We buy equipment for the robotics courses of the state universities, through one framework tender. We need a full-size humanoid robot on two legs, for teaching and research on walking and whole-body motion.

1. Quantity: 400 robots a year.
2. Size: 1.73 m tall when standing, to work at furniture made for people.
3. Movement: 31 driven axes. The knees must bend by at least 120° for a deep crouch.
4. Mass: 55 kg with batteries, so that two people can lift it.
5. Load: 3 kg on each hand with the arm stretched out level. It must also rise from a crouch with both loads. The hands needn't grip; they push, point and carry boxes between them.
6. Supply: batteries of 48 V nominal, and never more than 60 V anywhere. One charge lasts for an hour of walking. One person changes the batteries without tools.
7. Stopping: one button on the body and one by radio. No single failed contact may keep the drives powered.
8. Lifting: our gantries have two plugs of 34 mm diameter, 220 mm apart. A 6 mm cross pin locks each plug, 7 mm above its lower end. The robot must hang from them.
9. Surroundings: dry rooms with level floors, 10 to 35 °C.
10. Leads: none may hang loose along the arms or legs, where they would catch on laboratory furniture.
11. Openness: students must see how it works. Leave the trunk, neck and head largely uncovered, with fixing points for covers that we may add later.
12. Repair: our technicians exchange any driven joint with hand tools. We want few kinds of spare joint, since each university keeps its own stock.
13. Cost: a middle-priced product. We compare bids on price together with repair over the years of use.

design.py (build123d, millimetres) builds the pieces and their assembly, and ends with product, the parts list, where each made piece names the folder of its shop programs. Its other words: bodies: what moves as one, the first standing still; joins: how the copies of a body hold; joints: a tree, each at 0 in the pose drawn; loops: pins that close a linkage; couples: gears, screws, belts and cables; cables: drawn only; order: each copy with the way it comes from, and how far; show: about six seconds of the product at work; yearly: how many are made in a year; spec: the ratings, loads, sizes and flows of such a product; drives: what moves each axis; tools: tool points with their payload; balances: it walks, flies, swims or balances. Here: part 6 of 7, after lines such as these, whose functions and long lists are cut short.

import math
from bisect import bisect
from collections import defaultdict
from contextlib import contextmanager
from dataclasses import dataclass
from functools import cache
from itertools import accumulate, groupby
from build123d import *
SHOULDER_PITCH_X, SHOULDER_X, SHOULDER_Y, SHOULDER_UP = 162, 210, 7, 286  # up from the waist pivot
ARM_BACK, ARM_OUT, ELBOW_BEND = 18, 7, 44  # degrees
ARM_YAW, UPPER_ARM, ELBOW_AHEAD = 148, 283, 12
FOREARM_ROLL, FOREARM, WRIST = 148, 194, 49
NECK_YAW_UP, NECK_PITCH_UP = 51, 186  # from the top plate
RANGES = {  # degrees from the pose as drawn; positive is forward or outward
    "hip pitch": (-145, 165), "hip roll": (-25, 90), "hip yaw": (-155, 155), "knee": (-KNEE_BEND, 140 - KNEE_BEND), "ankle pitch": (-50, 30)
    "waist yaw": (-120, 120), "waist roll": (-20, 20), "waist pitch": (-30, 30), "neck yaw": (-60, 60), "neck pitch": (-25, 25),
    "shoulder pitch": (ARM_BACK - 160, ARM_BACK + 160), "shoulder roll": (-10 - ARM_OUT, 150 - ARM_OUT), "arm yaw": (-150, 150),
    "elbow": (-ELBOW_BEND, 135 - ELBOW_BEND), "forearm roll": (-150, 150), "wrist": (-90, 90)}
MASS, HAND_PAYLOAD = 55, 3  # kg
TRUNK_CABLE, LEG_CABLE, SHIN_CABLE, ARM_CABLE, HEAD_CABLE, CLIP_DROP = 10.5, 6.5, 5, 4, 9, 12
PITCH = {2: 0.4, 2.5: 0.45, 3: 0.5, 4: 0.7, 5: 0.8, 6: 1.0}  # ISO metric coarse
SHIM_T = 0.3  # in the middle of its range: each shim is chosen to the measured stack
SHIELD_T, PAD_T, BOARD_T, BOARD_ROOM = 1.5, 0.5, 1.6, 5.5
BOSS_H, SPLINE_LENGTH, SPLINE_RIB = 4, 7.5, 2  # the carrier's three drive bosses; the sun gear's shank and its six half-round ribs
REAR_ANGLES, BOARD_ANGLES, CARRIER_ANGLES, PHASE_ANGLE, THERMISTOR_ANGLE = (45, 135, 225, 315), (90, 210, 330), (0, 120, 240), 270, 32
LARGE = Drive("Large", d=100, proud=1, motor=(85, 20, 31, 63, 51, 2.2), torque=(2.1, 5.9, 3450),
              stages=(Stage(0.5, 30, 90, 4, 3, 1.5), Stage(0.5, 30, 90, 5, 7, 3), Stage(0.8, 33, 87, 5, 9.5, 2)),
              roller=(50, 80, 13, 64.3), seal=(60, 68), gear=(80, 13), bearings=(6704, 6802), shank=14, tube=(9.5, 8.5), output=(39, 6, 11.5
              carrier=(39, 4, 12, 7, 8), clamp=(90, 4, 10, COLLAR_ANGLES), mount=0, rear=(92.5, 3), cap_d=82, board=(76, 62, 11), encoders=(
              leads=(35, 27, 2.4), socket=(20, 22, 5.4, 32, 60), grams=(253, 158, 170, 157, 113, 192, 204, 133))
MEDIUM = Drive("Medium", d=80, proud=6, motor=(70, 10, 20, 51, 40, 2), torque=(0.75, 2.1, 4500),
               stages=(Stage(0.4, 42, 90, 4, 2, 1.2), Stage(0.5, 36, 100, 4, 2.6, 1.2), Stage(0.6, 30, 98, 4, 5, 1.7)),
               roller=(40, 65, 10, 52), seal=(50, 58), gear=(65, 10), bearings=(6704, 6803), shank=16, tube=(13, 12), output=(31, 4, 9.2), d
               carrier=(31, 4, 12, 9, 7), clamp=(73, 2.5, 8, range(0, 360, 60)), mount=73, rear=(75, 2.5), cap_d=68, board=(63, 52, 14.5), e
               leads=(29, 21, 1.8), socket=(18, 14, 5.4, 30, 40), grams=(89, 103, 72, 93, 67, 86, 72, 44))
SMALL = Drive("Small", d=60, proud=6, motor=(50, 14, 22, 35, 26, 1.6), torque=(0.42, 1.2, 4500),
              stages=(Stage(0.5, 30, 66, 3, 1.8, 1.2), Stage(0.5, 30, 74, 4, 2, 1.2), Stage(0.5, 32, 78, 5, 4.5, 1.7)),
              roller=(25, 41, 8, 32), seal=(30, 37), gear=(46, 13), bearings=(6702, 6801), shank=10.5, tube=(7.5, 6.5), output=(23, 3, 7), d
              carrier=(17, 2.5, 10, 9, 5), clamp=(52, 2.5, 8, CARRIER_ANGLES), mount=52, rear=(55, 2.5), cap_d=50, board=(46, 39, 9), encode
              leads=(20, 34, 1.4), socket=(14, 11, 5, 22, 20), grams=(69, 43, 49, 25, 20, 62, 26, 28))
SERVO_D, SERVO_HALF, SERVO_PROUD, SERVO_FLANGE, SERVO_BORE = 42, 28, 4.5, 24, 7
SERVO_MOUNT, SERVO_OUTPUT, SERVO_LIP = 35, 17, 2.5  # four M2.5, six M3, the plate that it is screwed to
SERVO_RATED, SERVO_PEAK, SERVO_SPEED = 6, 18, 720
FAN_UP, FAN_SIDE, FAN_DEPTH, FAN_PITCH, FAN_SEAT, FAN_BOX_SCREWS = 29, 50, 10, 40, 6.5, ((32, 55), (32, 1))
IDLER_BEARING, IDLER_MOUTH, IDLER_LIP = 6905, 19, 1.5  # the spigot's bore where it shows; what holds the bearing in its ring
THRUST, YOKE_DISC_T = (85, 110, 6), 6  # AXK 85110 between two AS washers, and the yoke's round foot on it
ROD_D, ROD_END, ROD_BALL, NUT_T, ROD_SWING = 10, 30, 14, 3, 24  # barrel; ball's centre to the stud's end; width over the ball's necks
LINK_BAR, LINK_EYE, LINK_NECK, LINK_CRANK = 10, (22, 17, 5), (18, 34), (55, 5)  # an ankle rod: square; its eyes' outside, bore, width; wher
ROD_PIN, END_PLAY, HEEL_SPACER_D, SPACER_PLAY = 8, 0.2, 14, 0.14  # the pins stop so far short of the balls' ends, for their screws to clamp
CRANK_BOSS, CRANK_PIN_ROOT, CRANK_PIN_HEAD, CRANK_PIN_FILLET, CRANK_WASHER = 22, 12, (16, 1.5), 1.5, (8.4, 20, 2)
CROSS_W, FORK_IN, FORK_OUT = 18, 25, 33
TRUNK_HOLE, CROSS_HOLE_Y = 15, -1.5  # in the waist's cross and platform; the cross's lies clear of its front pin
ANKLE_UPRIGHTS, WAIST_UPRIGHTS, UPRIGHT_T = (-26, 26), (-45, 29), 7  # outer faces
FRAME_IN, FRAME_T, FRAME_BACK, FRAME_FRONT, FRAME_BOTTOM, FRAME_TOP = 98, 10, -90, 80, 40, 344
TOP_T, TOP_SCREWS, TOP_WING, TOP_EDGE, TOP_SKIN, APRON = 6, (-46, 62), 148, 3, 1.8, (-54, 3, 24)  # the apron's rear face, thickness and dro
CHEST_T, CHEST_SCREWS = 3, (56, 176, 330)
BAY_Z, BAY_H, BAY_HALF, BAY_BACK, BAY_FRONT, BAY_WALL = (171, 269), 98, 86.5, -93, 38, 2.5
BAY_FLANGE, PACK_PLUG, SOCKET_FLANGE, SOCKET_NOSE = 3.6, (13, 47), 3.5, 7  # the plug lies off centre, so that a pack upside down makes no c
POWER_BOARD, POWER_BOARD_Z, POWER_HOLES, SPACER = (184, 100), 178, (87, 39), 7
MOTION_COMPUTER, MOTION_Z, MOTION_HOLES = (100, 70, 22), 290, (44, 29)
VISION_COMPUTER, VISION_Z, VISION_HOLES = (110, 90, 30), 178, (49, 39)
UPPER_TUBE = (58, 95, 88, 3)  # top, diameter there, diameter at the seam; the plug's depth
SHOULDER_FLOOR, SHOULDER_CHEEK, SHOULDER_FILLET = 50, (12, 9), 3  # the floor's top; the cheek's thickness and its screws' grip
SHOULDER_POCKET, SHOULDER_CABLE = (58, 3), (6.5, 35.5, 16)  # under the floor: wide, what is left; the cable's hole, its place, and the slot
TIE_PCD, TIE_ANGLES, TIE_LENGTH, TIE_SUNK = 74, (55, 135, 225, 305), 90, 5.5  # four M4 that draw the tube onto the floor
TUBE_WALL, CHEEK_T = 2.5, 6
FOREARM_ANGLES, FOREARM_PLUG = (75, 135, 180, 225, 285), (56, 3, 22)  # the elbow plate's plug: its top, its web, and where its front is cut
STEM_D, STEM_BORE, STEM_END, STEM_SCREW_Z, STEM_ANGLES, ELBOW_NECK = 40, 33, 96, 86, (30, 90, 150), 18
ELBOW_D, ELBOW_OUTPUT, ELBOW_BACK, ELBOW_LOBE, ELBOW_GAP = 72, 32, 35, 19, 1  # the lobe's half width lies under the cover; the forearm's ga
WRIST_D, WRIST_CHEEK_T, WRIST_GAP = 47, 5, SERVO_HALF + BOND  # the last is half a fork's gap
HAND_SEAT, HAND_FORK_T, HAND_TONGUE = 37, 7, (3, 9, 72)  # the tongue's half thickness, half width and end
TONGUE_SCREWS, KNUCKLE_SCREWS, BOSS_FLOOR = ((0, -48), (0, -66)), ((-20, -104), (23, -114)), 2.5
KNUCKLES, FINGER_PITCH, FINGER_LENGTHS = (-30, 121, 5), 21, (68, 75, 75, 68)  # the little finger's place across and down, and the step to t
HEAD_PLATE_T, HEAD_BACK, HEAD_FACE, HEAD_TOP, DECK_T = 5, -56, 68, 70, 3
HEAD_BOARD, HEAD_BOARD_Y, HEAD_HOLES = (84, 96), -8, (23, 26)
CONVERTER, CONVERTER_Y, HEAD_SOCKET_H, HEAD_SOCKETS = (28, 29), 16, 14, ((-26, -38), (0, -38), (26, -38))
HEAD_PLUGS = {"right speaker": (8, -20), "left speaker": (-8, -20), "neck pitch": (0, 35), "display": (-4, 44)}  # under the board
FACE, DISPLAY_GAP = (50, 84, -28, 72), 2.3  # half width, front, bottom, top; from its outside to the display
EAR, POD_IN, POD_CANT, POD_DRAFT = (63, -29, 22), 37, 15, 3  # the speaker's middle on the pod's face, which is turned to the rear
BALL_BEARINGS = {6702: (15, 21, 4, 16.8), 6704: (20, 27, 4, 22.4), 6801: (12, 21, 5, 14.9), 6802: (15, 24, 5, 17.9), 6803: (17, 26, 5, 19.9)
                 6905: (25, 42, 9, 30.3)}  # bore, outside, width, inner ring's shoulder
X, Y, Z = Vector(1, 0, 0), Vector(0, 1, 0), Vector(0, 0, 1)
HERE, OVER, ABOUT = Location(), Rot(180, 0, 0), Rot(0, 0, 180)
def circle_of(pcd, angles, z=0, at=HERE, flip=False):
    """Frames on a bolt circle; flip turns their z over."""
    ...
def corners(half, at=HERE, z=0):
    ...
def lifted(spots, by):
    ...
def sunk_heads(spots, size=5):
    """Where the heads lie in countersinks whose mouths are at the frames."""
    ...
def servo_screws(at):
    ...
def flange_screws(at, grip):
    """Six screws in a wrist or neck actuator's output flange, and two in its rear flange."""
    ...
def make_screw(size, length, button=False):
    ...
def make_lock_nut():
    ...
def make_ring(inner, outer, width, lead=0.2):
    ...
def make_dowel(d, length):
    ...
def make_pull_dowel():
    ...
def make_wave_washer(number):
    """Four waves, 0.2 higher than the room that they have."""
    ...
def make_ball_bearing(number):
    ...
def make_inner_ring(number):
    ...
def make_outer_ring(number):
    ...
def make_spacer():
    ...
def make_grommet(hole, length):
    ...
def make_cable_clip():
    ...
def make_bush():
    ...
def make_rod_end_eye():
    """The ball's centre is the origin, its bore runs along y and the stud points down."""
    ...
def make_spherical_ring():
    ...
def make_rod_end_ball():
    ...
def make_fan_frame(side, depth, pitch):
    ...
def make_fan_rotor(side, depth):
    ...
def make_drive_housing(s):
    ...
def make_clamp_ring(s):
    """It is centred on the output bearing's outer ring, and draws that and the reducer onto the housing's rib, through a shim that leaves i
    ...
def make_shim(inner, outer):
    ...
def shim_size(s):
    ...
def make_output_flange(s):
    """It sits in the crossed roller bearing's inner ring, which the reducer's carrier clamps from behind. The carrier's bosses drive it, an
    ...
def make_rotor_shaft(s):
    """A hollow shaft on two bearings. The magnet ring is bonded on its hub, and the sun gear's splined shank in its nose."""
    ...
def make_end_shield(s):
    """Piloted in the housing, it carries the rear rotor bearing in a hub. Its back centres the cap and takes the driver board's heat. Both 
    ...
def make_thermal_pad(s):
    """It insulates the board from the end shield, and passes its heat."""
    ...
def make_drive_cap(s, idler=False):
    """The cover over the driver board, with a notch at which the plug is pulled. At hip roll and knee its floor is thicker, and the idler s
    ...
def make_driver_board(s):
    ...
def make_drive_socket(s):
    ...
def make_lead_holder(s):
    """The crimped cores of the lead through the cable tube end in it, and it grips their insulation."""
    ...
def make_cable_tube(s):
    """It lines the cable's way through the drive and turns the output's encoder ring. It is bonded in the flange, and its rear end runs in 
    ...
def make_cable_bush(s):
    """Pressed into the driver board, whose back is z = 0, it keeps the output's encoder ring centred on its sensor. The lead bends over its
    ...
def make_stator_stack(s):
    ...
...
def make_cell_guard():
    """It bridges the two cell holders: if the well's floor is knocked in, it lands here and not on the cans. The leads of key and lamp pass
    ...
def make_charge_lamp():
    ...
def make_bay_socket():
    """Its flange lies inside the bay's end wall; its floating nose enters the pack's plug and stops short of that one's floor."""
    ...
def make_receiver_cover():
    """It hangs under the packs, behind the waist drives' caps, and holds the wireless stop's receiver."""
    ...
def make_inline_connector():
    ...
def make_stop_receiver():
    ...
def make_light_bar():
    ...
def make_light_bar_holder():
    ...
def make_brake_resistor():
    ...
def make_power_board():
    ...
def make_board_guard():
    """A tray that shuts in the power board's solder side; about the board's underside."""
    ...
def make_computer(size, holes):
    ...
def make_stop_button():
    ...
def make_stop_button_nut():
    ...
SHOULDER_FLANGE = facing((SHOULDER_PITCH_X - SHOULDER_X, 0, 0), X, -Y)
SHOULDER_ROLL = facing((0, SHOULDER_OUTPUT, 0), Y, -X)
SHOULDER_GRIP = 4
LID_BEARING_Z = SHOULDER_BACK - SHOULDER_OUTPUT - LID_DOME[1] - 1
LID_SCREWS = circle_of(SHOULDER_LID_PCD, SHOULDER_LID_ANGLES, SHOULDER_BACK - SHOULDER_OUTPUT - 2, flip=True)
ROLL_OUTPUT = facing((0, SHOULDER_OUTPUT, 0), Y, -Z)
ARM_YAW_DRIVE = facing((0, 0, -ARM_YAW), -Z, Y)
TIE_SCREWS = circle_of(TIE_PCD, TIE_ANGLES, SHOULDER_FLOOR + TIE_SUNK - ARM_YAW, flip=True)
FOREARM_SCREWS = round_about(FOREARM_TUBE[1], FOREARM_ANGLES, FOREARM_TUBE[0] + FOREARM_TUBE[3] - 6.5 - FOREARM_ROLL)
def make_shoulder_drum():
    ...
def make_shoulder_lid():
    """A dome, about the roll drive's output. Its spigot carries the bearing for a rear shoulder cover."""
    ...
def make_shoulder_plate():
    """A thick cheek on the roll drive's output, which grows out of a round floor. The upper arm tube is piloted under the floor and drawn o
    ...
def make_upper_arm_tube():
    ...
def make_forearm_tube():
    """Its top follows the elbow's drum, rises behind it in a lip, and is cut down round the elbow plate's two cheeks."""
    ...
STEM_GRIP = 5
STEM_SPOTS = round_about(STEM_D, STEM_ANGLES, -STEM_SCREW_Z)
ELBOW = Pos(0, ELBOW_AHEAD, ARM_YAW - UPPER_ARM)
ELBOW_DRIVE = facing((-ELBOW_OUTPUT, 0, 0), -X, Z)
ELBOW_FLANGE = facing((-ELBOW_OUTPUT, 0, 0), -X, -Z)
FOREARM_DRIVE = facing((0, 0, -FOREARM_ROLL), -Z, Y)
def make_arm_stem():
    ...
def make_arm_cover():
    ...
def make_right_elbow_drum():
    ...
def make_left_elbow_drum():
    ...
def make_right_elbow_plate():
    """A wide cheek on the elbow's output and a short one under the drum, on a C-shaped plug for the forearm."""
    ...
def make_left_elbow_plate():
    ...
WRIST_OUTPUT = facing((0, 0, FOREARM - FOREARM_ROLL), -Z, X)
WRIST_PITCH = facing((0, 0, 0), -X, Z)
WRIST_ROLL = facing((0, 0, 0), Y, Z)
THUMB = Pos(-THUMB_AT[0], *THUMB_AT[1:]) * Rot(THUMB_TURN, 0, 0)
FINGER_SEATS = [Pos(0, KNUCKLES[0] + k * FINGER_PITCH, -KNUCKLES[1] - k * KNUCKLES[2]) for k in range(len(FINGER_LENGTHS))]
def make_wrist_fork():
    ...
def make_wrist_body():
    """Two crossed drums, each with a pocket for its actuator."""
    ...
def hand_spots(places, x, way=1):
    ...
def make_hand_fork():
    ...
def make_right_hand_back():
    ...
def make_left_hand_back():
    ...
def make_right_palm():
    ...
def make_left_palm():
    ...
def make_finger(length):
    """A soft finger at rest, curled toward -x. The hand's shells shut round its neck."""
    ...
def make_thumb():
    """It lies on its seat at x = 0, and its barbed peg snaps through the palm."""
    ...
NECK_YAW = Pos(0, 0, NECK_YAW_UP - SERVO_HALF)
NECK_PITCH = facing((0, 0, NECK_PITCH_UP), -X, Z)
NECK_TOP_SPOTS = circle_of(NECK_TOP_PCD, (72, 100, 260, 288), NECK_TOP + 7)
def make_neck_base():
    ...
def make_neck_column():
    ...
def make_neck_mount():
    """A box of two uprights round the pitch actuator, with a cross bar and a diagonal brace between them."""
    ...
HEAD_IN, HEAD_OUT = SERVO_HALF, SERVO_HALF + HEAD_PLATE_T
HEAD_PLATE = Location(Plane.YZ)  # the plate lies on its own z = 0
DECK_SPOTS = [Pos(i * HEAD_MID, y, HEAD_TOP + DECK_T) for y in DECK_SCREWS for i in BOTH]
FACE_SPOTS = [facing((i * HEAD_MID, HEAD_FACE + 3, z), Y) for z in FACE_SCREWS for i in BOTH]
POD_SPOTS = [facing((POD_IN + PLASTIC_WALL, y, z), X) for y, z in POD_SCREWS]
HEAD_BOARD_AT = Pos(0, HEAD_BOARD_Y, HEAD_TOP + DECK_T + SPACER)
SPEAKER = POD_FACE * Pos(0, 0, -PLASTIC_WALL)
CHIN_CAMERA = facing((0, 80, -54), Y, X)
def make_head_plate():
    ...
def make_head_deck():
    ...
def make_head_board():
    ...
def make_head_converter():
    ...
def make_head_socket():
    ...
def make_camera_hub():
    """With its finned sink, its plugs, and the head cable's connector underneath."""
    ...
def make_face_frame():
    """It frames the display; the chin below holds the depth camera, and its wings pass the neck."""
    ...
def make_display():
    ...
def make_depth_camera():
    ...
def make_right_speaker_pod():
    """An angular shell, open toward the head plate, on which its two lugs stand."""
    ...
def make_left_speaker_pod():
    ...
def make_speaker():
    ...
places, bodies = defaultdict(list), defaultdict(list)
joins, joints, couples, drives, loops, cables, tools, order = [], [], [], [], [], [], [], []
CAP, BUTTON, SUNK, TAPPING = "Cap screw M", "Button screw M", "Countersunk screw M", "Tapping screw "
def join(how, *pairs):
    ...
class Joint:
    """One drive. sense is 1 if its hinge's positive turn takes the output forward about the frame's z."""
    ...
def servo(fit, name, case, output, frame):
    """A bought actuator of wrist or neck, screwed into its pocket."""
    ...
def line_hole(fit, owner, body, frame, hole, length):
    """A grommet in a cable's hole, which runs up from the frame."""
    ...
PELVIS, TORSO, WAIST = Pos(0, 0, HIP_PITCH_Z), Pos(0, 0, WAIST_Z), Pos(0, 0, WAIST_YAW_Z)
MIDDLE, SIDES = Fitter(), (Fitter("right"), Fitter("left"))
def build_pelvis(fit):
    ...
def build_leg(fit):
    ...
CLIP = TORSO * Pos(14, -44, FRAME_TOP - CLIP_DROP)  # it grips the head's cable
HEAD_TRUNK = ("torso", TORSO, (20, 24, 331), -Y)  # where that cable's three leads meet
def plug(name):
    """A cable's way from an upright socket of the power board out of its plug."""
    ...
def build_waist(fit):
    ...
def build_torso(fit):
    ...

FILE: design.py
# ---------------------------------------------------------------- arms
def build_arm(fit):
    shoulder, upper, stem, forearm, fork, wrist, hand = fit.named("shoulder", "upper arm", "elbow housing", "forearm", "wrist fork", "wrist", "hand")
    names = fit.named("shoulder pitch", "shoulder roll", "arm yaw", "elbow", "forearm roll", "wrist pitch", "wrist roll")
    drum = TORSO * Pos(SHOULDER_X, SHOULDER_Y, SHOULDER_UP) * Rot(-ARM_BACK, 0, 0)
    arm = drum * Rot(0, -ARM_OUT, 0)
    seam = arm * Pos(0, 0, -ARM_YAW)
    lower = seam * ELBOW * Rot(ELBOW_BEND, 0, 0)
    cuff = lower * Pos(0, 0, -FOREARM)
    palm = cuff * Pos(0, 0, -WRIST)
    wrist_roll = palm * (WRIST_ROLL if fit.hand > 0 else ABOUT * WRIST_ROLL)  # both wrists are built alike
    pitch = Joint(fit, MEDIUM, names[0], "torso", shoulder, TORSO * SHOULDER_DRIVE, drum * SHOULDER_FLANGE)
    roll = Joint(fit, MEDIUM, names[1], shoulder, upper, drum * SHOULDER_ROLL, arm * ROLL_OUTPUT, sense=-1)
    yaw = Joint(fit, SMALL, names[2], upper, stem, arm * ARM_YAW_DRIVE)
    elbow = Joint(fit, SMALL, names[3], stem, forearm, seam * ELBOW * ELBOW_DRIVE, lower * ELBOW_FLANGE, sense=-1)
    twist = Joint(fit, SMALL, names[4], forearm, fork, lower * FOREARM_DRIVE, cuff * WRIST_OUTPUT)

    with fit.bench(pitch.name + " unit", pitch.frame):
        fit.put("Shoulder cup", "torso", pitch.frame)
        pitch.mount()
    fit.screws(CAP, 4, 14, "torso", pitch.frame, BARREL_SCREWS)
    fit.put(fit.handed("hoist ring"), "torso", TORSO * HOIST, twin=ABOUT)
    fit.screws(BUTTON, 5, 10, "torso", TORSO * HOIST, HOIST_SPOTS)
    fit.put("Shoulder drum", shoulder, drum, X, twin=OVER)
    pitch.bolt(SHOULDER_GRIP, 12)
    roll.mount()
    lid = fit.put("Shoulder lid", shoulder, roll.frame, -Z)
    fit.screws(CAP, 2.5, 8, shoulder, roll.frame, LID_SCREWS)
    join("press", (fit.put("Bearing 6804", shoulder, roll.frame * Pos(0, 0, LID_BEARING_Z) * OVER, Z, 30), lid))
    with fit.bench(yaw.name + " unit", arm, Y):
        fit.put("Upper arm tube", upper, yaw.frame)
        yaw.mount()
        fit.put("Shoulder plate", upper, arm, twin=ABOUT)
        fit.screws(CAP, 4, TIE_LENGTH, upper, yaw.frame, TIE_SCREWS)
    roll.bolt(SHOULDER_CHEEK[1], 16)
    fit.put("Arm stem", stem, seam, -Z, twin=ABOUT)
    yaw.bolt(STEM_GRIP, 10)
    fit.put("Arm cover", stem, seam, -Z, 150, twin=ABOUT)
    with fit.bench(elbow.name + " unit", seam, -Z):
        housing = fit.put(fit.handed("elbow drum"), stem, seam * ELBOW, twin=ABOUT)
        line_hole(fit, housing, stem, seam * Pos(0, 0, ELBOW_NECK - STEM_END - 8), 15, 8)
        elbow.mount()
    fit.screws(BUTTON, 4, 8, stem, seam, STEM_SPOTS, 30)
    fit.put(fit.handed("elbow plate"), forearm, lower, -X, 50, twin=ABOUT)
    elbow.bolt(CHEEK_T, 12)
    with fit.bench(twist.name + " unit", twist.frame):
        fit.put("Forearm tube", forearm, twist.frame)
        twist.mount()
    fit.screws(SUNK, 3, 10, forearm, twist.frame, sunk_heads(FOREARM_SCREWS, 3))
    line_hole(fit, fit.put("Wrist fork", fork, cuff, -Z, 50), fork, cuff * WRIST_OUTPUT, 9, 8)
    twist.bolt(5, 10)
    with fit.bench(wrist + " unit", cuff, -Z, 60):
        fit.put("Wrist body", wrist, cuff)
        servo(fit, names[5], wrist, fork, cuff * WRIST_PITCH)
        servo(fit, names[6], wrist, hand, wrist_roll)
    fit.screws(BUTTON, 3, 8, fork, cuff, sum(flange_screws(WRIST_PITCH, WRIST_CHEEK_T), []))
    with fit.bench(hand + " unit", palm, -Z, 60):
        fit.put(fit.handed("hand back"), hand, palm, twin=ABOUT)
        fit.put("Hand fork", hand, palm, -X, 40)
        for seat, length in zip(FINGER_SEATS, FINGER_LENGTHS):
            fit.put("Long finger" if length == max(FINGER_LENGTHS) else "Short finger", hand, palm * seat, -X, 40)
        with fit.bench(hand + " palm", palm, -X, 50):
            shell = fit.put(fit.handed("palm"), hand, palm, twin=ABOUT)
            join("snap", (fit.put("Thumb", hand, palm * THUMB, -X, 20), shell))
        fit.screws(TAPPING, 2.9, 16, hand, palm, hand_spots(TONGUE_SCREWS, HAND_TONGUE[0] + BOSS_FLOOR, -1), 30)
        fit.screws(TAPPING, 2.9, 9.5, hand, palm, hand_spots(KNUCKLE_SCREWS, BOSS_FLOOR, -1), 30)
    fit.screws(BUTTON, 3, 6, hand, wrist_roll, sum(flange_screws(HERE, WRIST_CHEEK_T - 2), []))

    pitch.axis("torso", shoulder, RANGES["shoulder pitch"])
    roll.axis(shoulder, upper, RANGES["shoulder roll"], -1)
    yaw.axis(upper, stem, RANGES["arm yaw"])
    elbow.axis(stem, forearm, RANGES["elbow"], -1)
    twist.axis(forearm, fork, RANGES["forearm roll"])
    fit.hinge(names[5], fork, wrist, cuff, X, RANGES["wrist"])
    fit.hinge(names[6], wrist, hand, palm, Y, RANGES["wrist"], after={names[1]: 15})  # it turns in any pose, but for its whole range the hand must be clear of the hip
    tools.append({"on": shell, "at": fit.point(palm * Pos(-10, 0, -110)), "payload_kg": HAND_PAYLOAD})

    fit.cable(ARM_CABLE, *plug("arm"), ("torso", TORSO, (86, 47, 230), Z), ("torso", TORSO, (FRAME_IN - 4, 62, SHOULDER_UP - 12), Z + X / 2), *pitch.notch(12))
    fit.cable(ARM_CABLE, *pitch.hollow(), (shoulder, drum, (SHOULDER_FLANGE.position.X + 3.5, -14, 0), -Y), *roll.notch(2))
    fit.cable(ARM_CABLE, *roll.hollow(), *((upper, arm, (0, SHOULDER_CABLE[1], -z), -Z) for z in (SHOULDER_CABLE[2], UPPER_TUBE[0] + UPPER_TUBE[3])),
              (upper, yaw.frame, (SHOULDER_CABLE[1], 0, SMALL.plug_z - 12), Z), *yaw.notch(1))
    fit.cable(ARM_CABLE, *yaw.hollow(), (stem, seam, (0, 0, -STEM_END + 8), -Z), (stem, seam * ELBOW, (14, -5, 32.7), X), *elbow.notch(2))
    fit.cable(ARM_CABLE, *elbow.hollow(), (forearm, lower, (-ELBOW_OUTPUT - 3, 0, -12), -Z), (forearm, lower, (-ELBOW_OUTPUT - 2, 0, -36), -Z),
              (forearm, lower, (-20, 0, -FOREARM_PLUG[0] - 1), X / 3 - Z), (forearm, lower, (-6, 20, -72), Y + X - Z / 2), *twist.notch(3))
    fit.cable(3, *twist.hollow(), (fork, cuff * WRIST_OUTPUT, (0, 0, 7), Z), (fork, cuff, (14, 0, 30), X), (fork, cuff, (SERVO_HALF + 2.5, 0, 24), -Z), (fork, cuff, (SERVO_HALF + 2.5, 0, 8), -Z), (fork, cuff, (SERVO_HALF - 4, 0, 0), -X))
    fit.cable(3, (wrist, cuff, (SERVO_HALF - SERVO_PROUD, 0, -16), X), (wrist, cuff, (SERVO_HALF + 1, -8 * fit.hand, -21), -fit.hand * Y - Z / 2),
              (wrist, cuff, (24, -25 * fit.hand, -25), -X - fit.hand * Y), (wrist, cuff, (8, -27.8 * fit.hand, -24), -X - Z / 2), (wrist, wrist_roll, (18, 0, SERVO_PROUD - SERVO_HALF), Z - X))


# ---------------------------------------------------------------- neck and head
def build_head(fit):
    neck = TORSO * Pos(0, 0, FRAME_TOP + TOP_T)
    head = neck * Pos(0, 0, NECK_PITCH_UP)
    branch = (10, -55, 93), Z + Y / 2  # where the chin's lead leaves the head's cable, which bellies out under it for the neck's moves
    with fit.bench("neck yaw unit", neck):
        fit.put("Neck base", "torso", neck)
        servo(fit, "neck yaw", "torso", "neck", neck * NECK_YAW)
    fit.screws(CAP, 3, 10, "torso", neck, NECK_SPOTS)
    fit.put("Neck column", "neck", neck)
    fit.screws(CAP, 3, 8, "neck", neck, flange_screws(NECK_YAW, 5)[0])
    fit.put("Neck mount", "neck", neck)
    fit.screws(CAP, 3, 16, "neck", neck, NECK_TOP_SPOTS)
    servo(fit, "neck pitch", "neck", "head", neck * NECK_PITCH)
    for x, side, spots in zip((-HEAD_OUT, HEAD_IN), (-Z, Z), flange_screws(NECK_PITCH, HEAD_PLATE_T)):
        fit.put("Head plate", "head", head * Pos(x, 0, 0) * HEAD_PLATE, side)
        fit.screws(BUTTON, 3, 8, "head", neck, spots)
    with fit.bench("deck", head):
        join("glue", (fit.put("Head deck", "head", head * Pos(0, 0, HEAD_TOP)), fit.put("Camera hub", "head", head, -Z)))
    fit.screws(BUTTON, 3, 10, "head", head, DECK_SPOTS)
    board = head * HEAD_BOARD_AT
    for spot in corners(HEAD_HOLES, z=-SPACER):
        fit.put("Spacer", "head", board * spot, Z, 10)
    pcb = fit.put("Head board", "head", board)
    fit.screws(CAP, 3, 12, "head", board, corners(HEAD_HOLES, z=BOARD_T))
    join("solder", (fit.put("Head converter", "head", board * Pos(0, CONVERTER_Y, BOARD_T)), pcb))
    for (x, y), colour in zip(HEAD_SOCKETS, ("red", "red", "blue")):
        join("solder", (fit.put("Head socket", "head", board * Pos(x, y, BOARD_T)), pcb))
        fit.cable(3, ("head", board, (x, y, BOARD_T + HEAD_SOCKET_H), Z), ("head", board, (x * 0.8, -54, 16), -Y - Z), ("head", head, (x * 0.7, HEAD_BACK - 6, HEAD_TOP), -Z),
                  ("head", head, (x * 0.7, HEAD_BACK + 1, 54), Y), finish=colour + " rubber")
    frame = fit.put("Face frame", "head", head, Y)
    fit.screws(BUTTON, 3, 10, "head", head, FACE_SPOTS)
    join("glue", (fit.put("Display", "head", head, Y), frame), (fit.put("Depth camera", "head", head * CHIN_CAMERA), frame))
    for side in SIDES:
        with side.bench(side.side + " ear", head, X):
            join("glue", (side.put(side.handed("speaker pod"), "head", head, twin=ABOUT), side.put("Speaker", "head", head * SPEAKER, -Z.rotate(Axis.Y, POD_CANT))))
        side.screws(CAP, 3, 10, "head", head, POD_SPOTS, 50)
        side.cable(3, ("head", head * SPEAKER, (0, 0, -16), -Z), ("head", head, (24, EAR[1], EAR[2] + 10), Z / 2 - X), ("head", board, (*HEAD_PLUGS["right speaker"], 0), Z))

    fit.hinge("neck yaw", "torso", "neck", neck, Z, RANGES["neck yaw"])
    fit.hinge("neck pitch", "neck", "head", head, X, RANGES["neck pitch"])
    fit.cable(3, *plug("neck"), ("torso", TORSO, (-30, 42, 190), Z), ("torso", TORSO, (-4, 48, 290), Z), ("torso", TORSO, (0, 30, 332), Z - 2 * Y), ("torso", neck, (0, 17, NECK_YAW_UP - 2 * SERVO_HALF + SERVO_PROUD), Z))
    fit.cable(3, *plug("neck"), ("torso", TORSO, (-27, 42, 190), Z), ("torso", TORSO, (4, 49, 290), Z), HEAD_TRUNK)
    fit.cable(4, ("torso", TORSO, (24, 98, VISION_Z + VISION_COMPUTER[1] / 2), Z), ("torso", TORSO, (24, 81, 240), -Y), ("torso", TORSO, (32, 50, 262), Z), ("torso", TORSO, (32, 46, 300), Z), HEAD_TRUNK)
    fit.cable(HEAD_CABLE, ("torso", TORSO, (20, FRAME_FRONT - MOTION_COMPUTER[2], MOTION_Z + 24), -Y), HEAD_TRUNK, ("torso", CLIP, (0, 8, 0), -Y), ("torso", CLIP, (0, 0, 0), -Y), ("torso", neck, (12, -66, 0), Z - Y / 2),
              ("torso", neck, (10, -75, 18), Z - Y / 2), ("torso", neck, (2, -90, 50), Z), ("neck", neck, *branch), ("head", head, (5, -49, -30), Z), ("head", head, (4, -50, 4), Z))
    fit.cable(5, ("neck", neck, *branch), ("head", head, (-22, -38, -74), Y / 2 - X + Z / 4), ("head", head, (-34, 14, -58), Y), ("head", head * CHIN_CAMERA, (-24, 0, -14), Z))
    fit.cable(3, ("head", board, (*HEAD_PLUGS["neck pitch"], 0), -Z), ("head", head, (6, 44, 48), Y / 2 - Z), ("head", head, (6, 58, 20), -Z), ("neck", head, (2, SERVO_D / 2, 0), -Y))
    fit.cable(3, ("head", board, (*HEAD_PLUGS["display"], 0), -Z), ("head", head, (-4, 52, 40), Y - Z), ("head", head, (-4, FACE[1] - 5, 30), Y))
    fit.cable(4, ("head", head, (-14, -40, 48), Y), ("head", head, (-14, 20, 42), Y), ("head", head, (-14, FACE[1] - 5, 30), Y))  # video, from the hub to the display


build_pelvis(MIDDLE)
for fitter in SIDES:
    build_leg(fitter)
build_waist(MIDDLE)
build_torso(MIDDLE)
for fitter in SIDES:
    build_arm(fitter)
build_head(MIDDLE)


# ================================================================ the pieces: material, finish and source
AL6061, AL7075, CAST = "aluminium 6061-T6", "aluminium 7075-T6", "aluminium A356"  # the castings are heat treated to T6
BLACK, CLEAR_ANODISED, WHITE = "black anodised", "aluminium", "white paint"


def made(material, finish, *names, **more):
    return {name: {"folder": name.lower().replace(" ", "_"), "material": material, "finish": finish} | more for name in names}


def bought(name, material, finish, grams, *threads):
    return {"bought": name, "material": material, "finish": finish, "grams": grams} | ({"threads": sum(threads, [])} if threads else {})


def threaded(spots, d, depth, pitch=None, male=False):
    ends = [[[round(c, 3) for c in frame.position] for frame in (spot, spot * Pos(0, 0, -depth))] for spot in spots]
    return [{"male": male, "d": d, "pitch": pitch or PITCH[d], "from": start, "to": end} for start, end in ends]


def standard(name):
    """Screws, dowels and ball bearings are known by their names."""
    words = name.split()
    if words[0] == "Dowel":
        return {"bought": "ISO2338 " + words[1], "finish": "ground steel"}
    if words[0] == "Bearing":
        return {"bought": f"BEARING {words[1]}", "finish": "blackened steel" if words[1] == "6804" else "steel"}
    return {"bought": {"Cap": "ISO4762", "Button": "ISO7380", "Countersunk": "ISO10642", "Tapping": "TAPPING"}[words[0]] + " " + words[-1],
            "finish": "zinc steel" if name.startswith("Countersunk screw M3") else "blackened steel"}


def ball_bearing(number, grams, finish="steel"):
    name = "deep groove ball bearing {} 2Z, {} x {} x {}".format(number, *BALL_BEARINGS[number][:3])
    return {f"Bearing {number} {ring} ring": bought(name, "bearing steel", look, round(share * grams, 1)) for ring, look, share in (("outer", finish, 0.6), ("inner", "steel", 0.4))}


def shim_name(inner, outer):
    return f"shim ring {inner:.0f} x {outer:.0f}, chosen from 0.1 to 0.5 in steps of 0.01"


def drive_pieces(s):
    n, (od, stack, _, _, bore, _) = s.name, s.motor
    motor = f"frameless torque motor {od} x {stack}, bore {bore}, {s.torque[0]} N m, {s.torque[2]} rpm, 48 V"
    roller = "crossed roller bearing {} x {} x {}, one-piece rings".format(*s.roller)
    teeth = ", ".join(f"module {g.module} {g.sun}/{g.ring}" for g in s.stages)
    reducer = f"three-stage planetary reducer {s.gear[0]}, hollow, {s.ratio:.1f} to 1 (sun/ring teeth: {teeth})"
    return made(AL7075, BLACK, f"{n} housing", f"{n} clamp ring", f"{n} output flange") | made(AL7075, CLEAR_ANODISED, f"{n} rotor shaft") | made(AL6061, BLACK, f"{n} end shield", f"{n} cap") | made(
        "aluminium 6063-T6", CLEAR_ANODISED, f"{n} cable tube") | made("acetal (POM)", "white plastic", f"{n} cable bush") | made("silicone", "grey rubber", f"{n} thermal pad") | made("FR4", "black", f"{n} driver board") | {
        f"{n} stator stack": bought(motor, "laminated silicon steel", "steel", s.grams[0]),
        f"{n} stator windings": bought(motor, "copper, potted", "copper", s.grams[1]),
        f"{n} magnet ring": bought(motor, "steel ring with neodymium magnets", "nickel", s.grams[2]),
        f"{n} roller bearing outer ring": bought(roller, "bearing steel", "ground steel", s.grams[3]),
        f"{n} roller bearing inner ring": bought(roller, "bearing steel", "ground steel", s.grams[4]),
        f"{n} reducer case": bought(reducer, "nitrided steel", "blackened steel", s.grams[5]),
        f"{n} reducer carrier": bought(reducer, "case-hardened steel", "steel", s.grams[6], threaded(circle_of(s.carrier[0], CARRIER_ANGLES, s.gear_front + BOSS_H), s.carrier[1], s.carrier_thread)),
        f"{n} reducer sun": bought(reducer, "case-hardened steel", "steel", s.grams[7]),
        f"{n} shim": bought(shim_name(*shim_size(s)), "spring steel", "steel", round(math.pi / 4 * (s.roller[1] ** 2 - s.seal[1] ** 2) * SHIM_T * 0.00785, 1)),
        f"{n} lip seal": bought("shaft seal G {} x {} x 4, NBR".format(*s.seal), "rubber NBR", "black rubber", 4),
        f"{n} drive socket": bought(f"low-profile blade socket with its crimp plug, supply and CAN, 60 V {s.socket[4]} A peak", "LCP and gilded copper alloy", "black plastic", s.socket[4] / 12),
        f"{n} lead holder": bought(f"solder-down crimp housing with strain relief, supply and CAN, 60 V {s.socket[4]} A peak", "LCP and tinned copper alloy", "black plastic", s.socket[4] / 30),
        f"Wave washer {s.bearing}": bought(f"wave washer for a bearing {BALL_BEARINGS[s.bearing][1]} outside", "spring steel", "blackened steel", 0.2) | {"flexible": True},
        f"{n} rotor encoder ring": bought(f"encoder magnet ring {s.encoders[2]} with 10 axial pole pairs on a steel bell, bore {s.shaft}", "bonded ferrite on steel", "dark grey", 7),
        f"{n} output encoder ring": bought(f"two-pole encoder magnet ring {s.encoders[0]}, bore {s.tube[0]}", "bonded neodymium", "dark grey", 2)}


ACTUATOR = f"hollow-shaft actuator {SERVO_D} with planetary gearbox, driver and encoder, 48 V, {SERVO_RATED} N m"
ROD_END_NAME, FAN, STOP = "high-misalignment rod end, bore 8, stud M6, PTFE lined", "axial fan 50 x 10, 12 V 1.2 W", "emergency stop button 16 mm, two break contacts, 24 V 1 A"
SPHERICAL = f"high-misalignment spherical plain bearing {ROD_PIN} x {LINK_EYE[1]} x {ROD_BALL}, PTFE lined"
PIECES = {
    **drive_pieces(LARGE), **drive_pieces(MEDIUM), **drive_pieces(SMALL),
    **made(AL7075, BLACK, "Large idler cap"),
    **made("stainless steel 303", "stainless steel", "Idler spigot"),
    **made("stainless steel 304", "stainless steel", "Load ring"),
    **made("alloy steel 42CrMo4", "nickel", "Cross pin", "Crank pin", "Heel shaft"),
    **made(CAST, WHITE, "Thigh"),
    **made(CAST, WHITE, "Shin", inside="black paint"),
    **made(CAST, "black paint", "Right hip link", "Left hip link"),
    **made(AL6061, WHITE, "Thigh ring", "Upper arm tube", "Forearm tube", "Right elbow drum", "Left elbow drum", "Hand fork"),
    **made(AL6061, "#dedee2 paint", "Right knee drum", "Left knee drum"),
    **made(AL6061, BLACK, "Pelvis", "Waist drum", "Waist platform", "Waist cradle", "Waist rail", "Shoulder cup", "Right hoist ring", "Left hoist ring", "Ankle cradle", "Wrist body"),
    **made(AL7075, BLACK, "Crank", "Long ankle rod", "Short ankle rod", "Waist rod", "Foot bracket", "Heel spacer"),
    **made(AL7075, CLEAR_ANODISED, "Hip housing", "Output hub", "Idler ring", "Hip yoke", "Ankle cross", "Foot plate", "Waist cross", "Shoulder plate", "Right elbow plate", "Left elbow plate", "Wrist fork"),
    **made(AL6061, CLEAR_ANODISED, "Waist ring", "Right side frame", "Left side frame", "Top plate", "Chest plate", "Shoulder drum", "Shoulder lid", "Arm stem",
           "Neck base", "Neck column", "Neck mount", "Head plate", "Head deck"),
    **made("ABS", "white plastic", "Yoke shell", "Arm cover", "Right hand back", "Left hand back", "Right palm", "Left palm"),
    **made("silicone", "white plastic", "Long finger", "Short finger", "Thumb"),
    **made("ASA", "white plastic", "Shoe"),
    **made("PC-ABS V0", "black plastic", "Battery bay"),
    **made("PA12", "black plastic", "Thigh panel", "Light bar holder", "Board guard"),
    **made("ABS", "black plastic", "Fan box", "Hip cover", "Receiver cover", "Face frame", "Right speaker pod", "Left speaker pod"),
    **made("PC-ABS V0", "#2b2b2e plastic", "Pack tub", "Pack face"),
    **made("PA12", "#5a5a5e paint", "Pack grip"),
    **made("ABS", "#c8c8cc plastic", "Air duct"),
    **made("rubber", "black rubber", "Sole"),
    **made("FR4", "black", "Power board", "Head board"),
    **made("phenolic laminate", "brown plastic", "Cell guard"),
    **made("polycarbonate", "clear", "Waist guard"),
    "Actuator case": bought(ACTUATOR, "aluminium and steel", BLACK, 200, threaded(lifted(servo_screws(HERE), -SERVO_LIP), 2.5, 6.5)),
    "Actuator output": bought(ACTUATOR, "steel", "steel", 45, threaded(sum(flange_screws(HERE, 0), []), 3, SERVO_PROUD - 0.2)),
    "Rod end eye": bought(ROD_END_NAME, "steel", "blackened steel", 13, threaded([Pos(0, 0, -11)], 6, ROD_END - 11, male=True)),
    "Rod end ball": bought(ROD_END_NAME, "bearing steel", "ground steel", 6),
    "Spherical bearing ring": bought(SPHERICAL, "bearing steel", "blackened steel", 3),
    "Spherical bearing ball": bought(SPHERICAL, "bearing steel", "ground steel", 6),
    "Lock nut": {"bought": "ISO4035 M6", "finish": "blackened steel"},
    **ball_bearing(6702, 3.4), **ball_bearing(6704, 5.9), **ball_bearing(IDLER_BEARING, 42, "blackened steel"),
    "Crank washer": bought("hardened washer {} x {} x {}, chamfered bore".format(*CRANK_WASHER), "hardened steel", "blackened steel", 4),
    "Pull dowel 6x20": bought("dowel ISO 8735 6 x 20, with an M4 thread for the puller", "hardened steel", "ground steel", 3.7),
    "Flanged bush": bought("flanged composite bush 10 x 12 x 7, PTFE lined", "steel with bronze and PTFE", "steel", 3),
    **{f"Grommet {hole}x{length}": bought(f"sleeve grommet for a hole {hole} x {length}", "silicone rubber", "black rubber", 0.3) for hole, length in ((8, 8), (9, 8), (12, 8), (15, 8), (15, 18))},
    "Cable clip": bought(f"adhesive cable clamp for {HEAD_CABLE} mm", "PA66", "black plastic", 2),
    "Spacer": bought("spacer 3.2 x 6 x 7", "aluminium", "aluminium", 0.3),
    "Thrust bearing": bought("needle thrust bearing AXK 85110 with two washers AS 85110", "bearing steel", "ground steel", 120),
    "Thrust shim": bought(shim_name(*THRUST[:2]), "spring steel", "steel", 9),
    "Leg connector": bought("three-way connector with its crimp plugs, supply and CAN, 60 V 60 A peak", "PA66 and gilded brass", "black plastic", 16),
    "Branch fuse": bought("fuse holder with leads, and a mini blade fuse 15 A 58 V", "PA66 and tinned brass", "black plastic", 6),
    "Service socket": bought("diagnosis socket, 2 poles, CAN only, 5 V", "PA66 and gilded brass", "#d98a1f plastic", 4),
    "Inline connector": bought("inline connector, 2 + 4 poles, 60 V 20 A", "PA66 and gilded brass", "white plastic", 6),
    "Fan frame": bought(FAN, "PBT", "black plastic", 10),
    "Fan rotor": bought(FAN, "PBT", "light grey plastic", 8),
    "Inertial unit": bought("inertial measurement unit, 9 axes, CAN, 12 V 0.5 W", "aluminium", "aluminium", 45),
    "Cell block": bought("lithium-ion battery 13S3P of 18650 cells, 48 V 10.5 Ah, 40 A and 75 A peak, with protection board, hot-swap switch, fuse, thermistor and plug", "lithium-ion cells in holders", "blue plastic", 2000),
    "Bay socket": bought("floating blind-mate battery socket, 60 V 60 A, 2 + 4 poles", "PA66 and gilded brass", "black plastic", 18, threaded(lifted(SOCKET_SPOTS, -BAY_WALL), 3, SOCKET_FLANGE)),
    "Eject pad": bought("self-adhesive foam pad 52 x 44 x 7.5", "foam", "black rubber", 3),
    "Pack key": bought("membrane key switch 20 x 7, 5 V 0.01 A", "polyester", "black plastic", 0.3),
    "Brake resistor": bought("aluminium-clad brake resistor 2.2 ohm, 50 W, 500 J a pulse, with a thermostat that opens at 120 C", "aluminium", "aluminium", 32),
    "Charge lamp": bought("charge lamp, LED 3 mm, 3 V 0.02 W", "epoxy", "clear", 0.2),
    "Light bar": bought("status light bar, LED 12 V 2 W", "polycarbonate", "white plastic", 30),
    "Stop receiver": bought("wireless stop receiver with two safety relay contacts, 12 V 0.5 W", "ABS", "black plastic", 25),
    "Stop button": bought(STOP, "PA66", "red plastic", 22, threaded([HERE], 16, 9.5, 1, True)),
    "Stop button nut": bought(STOP, "brass", "nickel", 3, threaded([Pos(0, 0, -CHEST_T)], 16, 4, 1)),
    "Motion computer": bought("motion control computer with six CAN FD ports, 12 V 15 W", "aluminium", BLACK, 220),
    "Vision computer": bought("vision computer module with its own blower, 12 V 40 W", "aluminium", BLACK, 380),
    "Camera hub": bought("USB 3 hub and video link with a display port, 5 V 2 W", "ABS", "black plastic", 40),
    "Head socket": bought("board socket with its plug, 4 poles, 5 A", "PA66 and tinned brass", "white plastic", 1.5),
    "Head converter": bought("DC-DC converter module with heat sink, 12 V to 5 V 3 A", "aluminium", "aluminium", 32),
    "Display": bought("LCD display 5 inch square, 5 V 2 W", "glass", "black glass", 90),
    "Depth camera": bought("stereo depth camera, USB 5 V 2 W", "aluminium", BLACK, 45),
    "Speaker": bought("loudspeaker 50 mm, 4 ohm 5 W", "steel and paper", "black plastic", 42),
}


def copies(name, piece):
    return [frame * piece for frame in places[name]]


def both(**moves):
    """The same move on the right and on the left."""
    return {f"{side} {joint.replace('_', ' ')}": angle for side in ("right", "left") for joint, angle in moves.items()}


if __name__ == "__main__":
    assembly = Compound(children=[
        *copies("Pelvis", make_pelvis()),  # Pelvis
        *copies("Inertial unit", make_inertial_unit()),  # Inertial unit
        *copies("Fan box", make_fan_box()),  # Fan box
        *copies("Fan frame", make_fan_frame(FAN_SIDE, FAN_DEPTH, FAN_PITCH)),  # Fan frame
        *copies("Fan rotor", make_fan_rotor(FAN_SIDE, FAN_DEPTH)),  # Fan rotor
        *copies("Hip housing", make_hip_housing()),  # Hip housing
        *copies("Bearing 6802 outer ring", make_outer_ring(6802)),  # Bearing 6802 outer ring
        *copies("Bearing 6802 inner ring", make_inner_ring(6802)),  # Bearing 6802 inner ring
        *copies("Bearing 6702 outer ring", make_outer_ring(6702)),  # Bearing 6702 outer ring
        *copies("Bearing 6702 inner ring", make_inner_ring(6702)),  # Bearing 6702 inner ring
        *copies("Bearing 6704 outer ring", make_outer_ring(6704)),  # Bearing 6704 outer ring
        *copies("Bearing 6704 inner ring", make_inner_ring(6704)),  # Bearing 6704 inner ring
        *copies("Bearing 6803 outer ring", make_outer_ring(6803)),  # Bearing 6803 outer ring
        *copies("Bearing 6803 inner ring", make_inner_ring(6803)),  # Bearing 6803 inner ring
        *copies("Wave washer 6801", make_wave_washer(6801)),  # Wave washer 6801
        *copies("Wave washer 6802", make_wave_washer(6802)),  # Wave washer 6802
        *copies("Wave washer 6803", make_wave_washer(6803)),  # Wave washer 6803
        *copies("Right hip link", make_right_hip_link()),  # Right hip link
        *copies("Load ring", make_load_ring()),  # Load ring
        *copies("Hip cover", make_hip_cover()),  # Hip cover
        *copies("Thigh", make_thigh()),  # Thigh
        *copies("Thigh panel", make_thigh_panel()),  # Thigh panel
        *copies("Leg connector", make_leg_connector()),  # Leg connector
        *copies("Branch fuse", make_branch_fuse()),  # Branch fuse
        *copies("Thigh ring", make_thigh_ring()),  # Thigh ring
        *copies("Thrust bearing", make_ring(*THRUST)),  # Thrust bearing
        *copies("Thrust shim", make_shim(*THRUST[:2])),  # Thrust shim
        *copies("Hip yoke", make_hip_yoke()),  # Hip yoke
        *copies("Yoke shell", make_yoke_shell()),  # Yoke shell
        *copies("Output hub", make_output_hub()),  # Output hub
        *copies("Idler spigot", make_idler_spigot()),  # Idler spigot
        *copies("Idler ring", make_idler_ring()),  # Idler ring
        *copies("Bearing 6905 outer ring", make_outer_ring(6905)),  # Bearing 6905 outer ring
        *copies("Bearing 6905 inner ring", make_inner_ring(6905)),  # Bearing 6905 inner ring
        *copies("Shin", make_shin()),  # Shin
        *copies("Flanged bush", make_bush()),  # Flanged bush
        *copies("Grommet 8x8", make_grommet(8, 8)),  # Grommet 8x8
        *copies("Right knee drum", make_right_knee_drum()),  # Right knee drum
        *copies("Left knee drum", make_left_knee_drum()),  # Left knee drum
        *copies("Ankle cradle", make_ankle_cradle()),  # Ankle cradle

        *copies("Foot plate", make_foot_plate()),  # Foot plate
        *copies("Foot bracket", make_foot_bracket()),  # Foot bracket
        *copies("Shoe", make_shoe()),  # Shoe
        *copies("Sole", make_sole()),  # Sole
        *copies("Ankle cross", make_cross(ANKLE_UPRIGHTS)),  # Ankle cross
        *copies("Cross pin", make_pin()),  # Cross pin
        *copies("Heel shaft", make_heel_shaft()),  # Heel shaft
        *copies("Heel spacer", make_heel_spacer()),  # Heel spacer
        *copies("Crank", make_crank()),  # Crank
        *copies("Crank pin", make_crank_pin()),  # Crank pin
        *copies("Crank washer", make_crank_washer()),  # Crank washer
        *copies("Long ankle rod", make_ankle_rod(LONG_ROD)),  # Long ankle rod
        *copies("Spherical bearing ring", make_spherical_ring()),  # Spherical bearing ring
        *copies("Spherical bearing ball", make_rod_end_ball()),  # Spherical bearing ball
        *copies("Lock nut", make_lock_nut()),  # Lock nut
        *copies("Rod end eye", make_rod_end_eye()),  # Rod end eye
        *copies("Rod end ball", make_rod_end_ball()),  # Rod end ball
        *copies("Short ankle rod", make_ankle_rod(SHORT_ROD)),  # Short ankle rod
        *copies("Left hip link", make_left_hip_link()),  # Left hip link
        *copies("Service socket", make_service_socket()),  # Service socket
        *copies("Waist drum", make_waist_drum()),  # Waist drum
        *copies("Waist ring", make_waist_ring()),  # Waist ring
        *copies("Waist platform", make_waist_platform()),  # Waist platform
        *copies("Grommet 12x8", make_grommet(12, 8)),  # Grommet 12x8
        *copies("Waist cross", make_cross(WAIST_UPRIGHTS, cable=True)),  # Waist cross
        *copies("Grommet 15x18", make_grommet(TRUNK_HOLE, CROSS_W)),  # Grommet 15x18
        *copies("Waist cradle", make_waist_cradle()),  # Waist cradle
        *copies("Waist rod", make_rod(WAIST_ROD_LENGTH)),  # Waist rod
        *copies("Inline connector", make_inline_connector()),  # Inline connector
        *copies("Waist rail", make_waist_rail()),  # Waist rail
        *copies("Right side frame", make_right_side_frame()),  # Right side frame
        *copies("Left side frame", make_left_side_frame()),  # Left side frame
        *copies("Air duct", make_air_duct()),  # Air duct
        *copies("Receiver cover", make_receiver_cover()),  # Receiver cover
        *copies("Stop receiver", make_stop_receiver()),  # Stop receiver
        *copies("Battery bay", make_battery_bay()),  # Battery bay
        *copies("Bay socket", make_bay_socket()),  # Bay socket
        *copies("Cell guard", make_cell_guard()),  # Cell guard
        *copies("Eject pad", make_eject_pad()),  # Eject pad
        *copies("Pack tub", make_pack_tub()),  # Pack tub
        *copies("Cell block", make_cell_block()),  # Cell block
        *copies("Pack face", make_pack_face()),  # Pack face
        *copies("Charge lamp", make_charge_lamp()),  # Charge lamp
        *copies("Pack key", make_pack_key()),  # Pack key
        *copies("Pack grip", make_pack_grip()),  # Pack grip
        *copies("Light bar", make_light_bar()),  # Light bar
        *copies("Light bar holder", make_light_bar_holder()),  # Light bar holder
        *copies("Top plate", make_top_plate()),  # Top plate
        *copies("Cable clip", make_cable_clip()),  # Cable clip
        *copies("Chest plate", make_chest_plate()),  # Chest plate
        *copies("Waist guard", make_waist_guard()),  # Waist guard
        *copies("Spacer", make_spacer()),  # Spacer
        *copies("Board guard", make_board_guard()),  # Board guard
        *copies("Power board", make_power_board()),  # Power board
        *copies("Brake resistor", make_brake_resistor()),  # Brake resistor
        *copies("Motion computer", make_computer(MOTION_COMPUTER, MOTION_HOLES)),  # Motion computer
        *copies("Vision computer", make_computer(VISION_COMPUTER, VISION_HOLES)),  # Vision computer
        *copies("Stop button", make_stop_button()),  # Stop button
        *copies("Stop button nut", make_stop_button_nut()),  # Stop button nut
        *copies("Shoulder cup", make_shoulder_cup()),  # Shoulder cup
        *copies("Right hoist ring", make_right_hoist_ring()),  # Right hoist ring
        *copies("Left hoist ring", make_left_hoist_ring()),  # Left hoist ring
        *copies("Shoulder drum", make_shoulder_drum()),  # Shoulder drum
        *copies("Shoulder lid", make_shoulder_lid()),  # Shoulder lid
        *copies("Bearing 6804", make_ball_bearing(6804)),  # Bearing 6804
        *copies("Shoulder plate", make_shoulder_plate()),  # Shoulder plate
        *copies("Upper arm tube", make_upper_arm_tube()),  # Upper arm tube
        *copies("Bearing 6801 outer ring", make_outer_ring(6801)),  # Bearing 6801 outer ring
        *copies("Bearing 6801 inner ring", make_inner_ring(6801)),  # Bearing 6801 inner ring
        *copies("Arm stem", make_arm_stem()),  # Arm stem
        *copies("Arm cover", make_arm_cover()),  # Arm cover
        *copies("Right elbow drum", make_right_elbow_drum()),  # Right elbow drum
        *copies("Grommet 15x8", make_grommet(15, 8)),  # Grommet 15x8
        *copies("Right elbow plate", make_right_elbow_plate()),  # Right elbow plate
        *copies("Forearm tube", make_forearm_tube()),  # Forearm tube
        *copies("Wrist fork", make_wrist_fork()),  # Wrist fork
        *copies("Grommet 9x8", make_grommet(9, 8)),  # Grommet 9x8
        *copies("Wrist body", make_wrist_body()),  # Wrist body
        *copies("Actuator case", make_servo_case()),  # Actuator case
        *copies("Actuator output", make_servo_output()),  # Actuator output
        *copies("Right hand back", make_right_hand_back()),  # Right hand back
        *copies("Right palm", make_right_palm()),  # Right palm
        *copies("Long finger", make_finger(max(FINGER_LENGTHS))),  # Long finger
        *copies("Short finger", make_finger(min(FINGER_LENGTHS))),  # Short finger
        *copies("Thumb", make_thumb()),  # Thumb
        *copies("Hand fork", make_hand_fork()),  # Hand fork
        *copies("Left elbow drum", make_left_elbow_drum()),  # Left elbow drum
        *copies("Left elbow plate", make_left_elbow_plate()),  # Left elbow plate
        *copies("Left hand back", make_left_hand_back()),  # Left hand back
        *copies("Left palm", make_left_palm()),  # Left palm
        *copies("Neck base", make_neck_base()),  # Neck base
        *copies("Neck column", make_neck_column()),  # Neck column
        *copies("Neck mount", make_neck_mount()),  # Neck mount
        *copies("Head plate", make_head_plate()),  # Head plate
        *copies("Head deck", make_head_deck()),  # Head deck
        *copies("Camera hub", make_camera_hub()),  # Camera hub
        *copies("Head board", make_head_board()),  # Head board
        *copies("Head converter", make_head_converter()),  # Head converter
        *copies("Head socket", make_head_socket()),  # Head socket
        *copies("Face frame", make_face_frame()),  # Face frame
        *copies("Display", make_display()),  # Display
        *copies("Depth camera", make_depth_camera()),  # Depth camera
        *copies("Right speaker pod", make_right_speaker_pod()),  # Right speaker pod
        *copies("Speaker", make_speaker()),  # Speaker
        *copies("Left speaker pod", make_left_speaker_pod()),  # Left speaker pod
        *copies("Large housing", make_drive_housing(LARGE)),  # Large housing
        *copies("Large clamp ring", make_clamp_ring(LARGE)),  # Large clamp ring
        *copies("Large shim", make_shim(*shim_size(LARGE))),  # Large shim
        *copies("Large roller bearing outer ring", make_roller_ring(LARGE, outer=True)),  # Large roller bearing outer ring
        *copies("Large roller bearing inner ring", make_roller_ring(LARGE, outer=False)),  # Large roller bearing inner ring
        *copies("Large lip seal", make_lip_seal(LARGE)),  # Large lip seal
        *copies("Large output flange", make_output_flange(LARGE)),  # Large output flange
        *copies("Large reducer case", make_reducer_case(LARGE)),  # Large reducer case
        *copies("Large reducer carrier", make_reducer_carrier(LARGE)),  # Large reducer carrier
        *copies("Large reducer sun", make_reducer_sun(LARGE)),  # Large reducer sun
        *copies("Large stator stack", make_stator_stack(LARGE)),  # Large stator stack
        *copies("Large stator windings", make_stator_windings(LARGE)),  # Large stator windings
        *copies("Large rotor shaft", make_rotor_shaft(LARGE)),  # Large rotor shaft
        *copies("Large magnet ring", make_magnet_ring(LARGE)),  # Large magnet ring
        *copies("Large end shield", make_end_shield(LARGE)),  # Large end shield
        *copies("Large rotor encoder ring", make_rotor_encoder(LARGE)),  # Large rotor encoder ring
        *copies("Large cable tube", make_cable_tube(LARGE)),  # Large cable tube
        *copies("Large cable bush", make_cable_bush(LARGE)),  # Large cable bush
        *copies("Large output encoder ring", make_output_encoder(LARGE)),  # Large output encoder ring
        *copies("Large driver board", make_driver_board(LARGE)),  # Large driver board
        *copies("Large thermal pad", make_thermal_pad(LARGE)),  # Large thermal pad
        *copies("Large drive socket", make_drive_socket(LARGE)),  # Large drive socket
        *copies("Large lead holder", make_lead_holder(LARGE)),  # Large lead holder
        *copies("Large cap", make_drive_cap(LARGE)),  # Large cap
        *copies("Large idler cap", make_drive_cap(LARGE, idler=True)),  # Large idler cap
        *copies("Medium housing", make_drive_housing(MEDIUM)),  # Medium housing
        *copies("Medium clamp ring", make_clamp_ring(MEDIUM)),  # Medium clamp ring
        *copies("Medium shim", make_shim(*shim_size(MEDIUM))),  # Medium shim
        *copies("Medium roller bearing outer ring", make_roller_ring(MEDIUM, outer=True)),  # Medium roller bearing outer ring
        *copies("Medium roller bearing inner ring", make_roller_ring(MEDIUM, outer=False)),  # Medium roller bearing inner ring
        *copies("Medium lip seal", make_lip_seal(MEDIUM)),  # Medium lip seal
        *copies("Medium output flange", make_output_flange(MEDIUM)),  # Medium output flange
        *copies("Medium reducer case", make_reducer_case(MEDIUM)),  # Medium reducer case
        *copies("Medium reducer carrier", make_reducer_carrier(MEDIUM)),  # Medium reducer carrier
        *copies("Medium reducer sun", make_reducer_sun(MEDIUM)),  # Medium reducer sun
        *copies("Medium stator stack", make_stator_stack(MEDIUM)),  # Medium stator stack
        *copies("Medium stator windings", make_stator_windings(MEDIUM)),  # Medium stator windings
        *copies("Medium rotor shaft", make_rotor_shaft(MEDIUM)),  # Medium rotor shaft
        *copies("Medium magnet ring", make_magnet_ring(MEDIUM)),  # Medium magnet ring
        *copies("Medium end shield", make_end_shield(MEDIUM)),  # Medium end shield
        *copies("Medium rotor encoder ring", make_rotor_encoder(MEDIUM)),  # Medium rotor encoder ring
        *copies("Medium cable tube", make_cable_tube(MEDIUM)),  # Medium cable tube
        *copies("Medium cable bush", make_cable_bush(MEDIUM)),  # Medium cable bush
        *copies("Medium output encoder ring", make_output_encoder(MEDIUM)),  # Medium output encoder ring
        *copies("Medium driver board", make_driver_board(MEDIUM)),  # Medium driver board
        *copies("Medium thermal pad", make_thermal_pad(MEDIUM)),  # Medium thermal pad
        *copies("Medium drive socket", make_drive_socket(MEDIUM)),  # Medium drive socket
        *copies("Medium lead holder", make_lead_holder(MEDIUM)),  # Medium lead holder
        *copies("Medium cap", make_drive_cap(MEDIUM)),  # Medium cap
        *copies("Small housing", make_drive_housing(SMALL)),  # Small housing
        *copies("Small clamp ring", make_clamp_ring(SMALL)),  # Small clamp ring
        *copies("Small shim", make_shim(*shim_size(SMALL))),  # Small shim
        *copies("Small roller bearing outer ring", make_roller_ring(SMALL, outer=True)),  # Small roller bearing outer ring
        *copies("Small roller bearing inner ring", make_roller_ring(SMALL, outer=False)),  # Small roller bearing inner ring
        *copies("Small lip seal", make_lip_seal(SMALL)),  # Small lip seal
        *copies("Small output flange", make_output_flange(SMALL)),  # Small output flange
        *copies("Small reducer case", make_reducer_case(SMALL)),  # Small reducer case
        *copies("Small reducer carrier", make_reducer_carrier(SMALL)),  # Small reducer carrier
        *copies("Small reducer sun", make_reducer_sun(SMALL)),  # Small reducer sun
        *copies("Small stator stack", make_stator_stack(SMALL)),  # Small stator stack
        *copies("Small stator windings", make_stator_windings(SMALL)),  # Small stator windings
        *copies("Small rotor shaft", make_rotor_shaft(SMALL)),  # Small rotor shaft
        *copies("Small magnet ring", make_magnet_ring(SMALL)),  # Small magnet ring
        *copies("Small end shield", make_end_shield(SMALL)),  # Small end shield
        *copies("Small rotor encoder ring", make_rotor_encoder(SMALL)),  # Small rotor encoder ring
        *copies("Small cable tube", make_cable_tube(SMALL)),  # Small cable tube
        *copies("Small cable bush", make_cable_bush(SMALL)),  # Small cable bush
        *copies("Small output encoder ring", make_output_encoder(SMALL)),  # Small output encoder ring
        *copies("Small driver board", make_driver_board(SMALL)),  # Small driver board
        *copies("Small thermal pad", make_thermal_pad(SMALL)),  # Small thermal pad
        *copies("Small drive socket", make_drive_socket(SMALL)),  # Small drive socket
        *copies("Small lead holder", make_lead_holder(SMALL)),  # Small lead holder
        *copies("Small cap", make_drive_cap(SMALL)),  # Small cap
        *copies("Dowel 3x10", make_dowel(3, 10)),  # Dowel 3x10
        *copies("Dowel 4x12", make_dowel(4, 12)),  # Dowel 4x12
        *copies("Dowel 5x10", make_dowel(5, 10)),  # Dowel 5x10
        *copies("Dowel 6x16", make_dowel(6, 16)),  # Dowel 6x16
        *copies("Pull dowel 6x20", make_pull_dowel()),  # Pull dowel 6x20
        *copies("Button screw M2.5x8", make_screw(2.5, 8, button=True)),  # Button screw M2.5x8
        *copies("Button screw M3x6", make_screw(3, 6, button=True)),  # Button screw M3x6
        *copies("Button screw M3x8", make_screw(3, 8, button=True)),  # Button screw M3x8
        *copies("Button screw M3x10", make_screw(3, 10, button=True)),  # Button screw M3x10
        *copies("Button screw M3x14", make_screw(3, 14, button=True)),  # Button screw M3x14
        *copies("Button screw M4x8", make_screw(4, 8, button=True)),  # Button screw M4x8
        *copies("Button screw M4x10", make_screw(4, 10, button=True)),  # Button screw M4x10
        *copies("Button screw M5x8", make_screw(5, 8, button=True)),  # Button screw M5x8
        *copies("Button screw M5x10", make_screw(5, 10, button=True)),  # Button screw M5x10
        *copies("Button screw M5x16", make_screw(5, 16, button=True)),  # Button screw M5x16
        *copies("Button screw M5x20", make_screw(5, 20, button=True)),  # Button screw M5x20
        *copies("Button screw M6x20", make_screw(6, 20, button=True)),  # Button screw M6x20
        *copies("Cap screw M2.5x6", make_screw(2.5, 6)),  # Cap screw M2.5x6
        *copies("Cap screw M2.5x8", make_screw(2.5, 8)),  # Cap screw M2.5x8
        *copies("Cap screw M2.5x10", make_screw(2.5, 10)),  # Cap screw M2.5x10
        *copies("Cap screw M3x6", make_screw(3, 6)),  # Cap screw M3x6
        *copies("Cap screw M3x8", make_screw(3, 8)),  # Cap screw M3x8
        *copies("Cap screw M3x10", make_screw(3, 10)),  # Cap screw M3x10
        *copies("Cap screw M3x12", make_screw(3, 12)),  # Cap screw M3x12
        *copies("Cap screw M3x16", make_screw(3, 16)),  # Cap screw M3x16
        *copies("Cap screw M3x25", make_screw(3, 25)),  # Cap screw M3x25
        *copies("Cap screw M4x12", make_screw(4, 12)),  # Cap screw M4x12
        *copies("Cap screw M4x14", make_screw(4, 14)),  # Cap screw M4x14
        *copies("Cap screw M4x16", make_screw(4, 16)),  # Cap screw M4x16
        *copies("Cap screw M4x20", make_screw(4, 20)),  # Cap screw M4x20
        *copies("Cap screw M4x70", make_screw(4, 70)),  # Cap screw M4x70
        *copies("Cap screw M4x90", make_screw(4, 90)),  # Cap screw M4x90
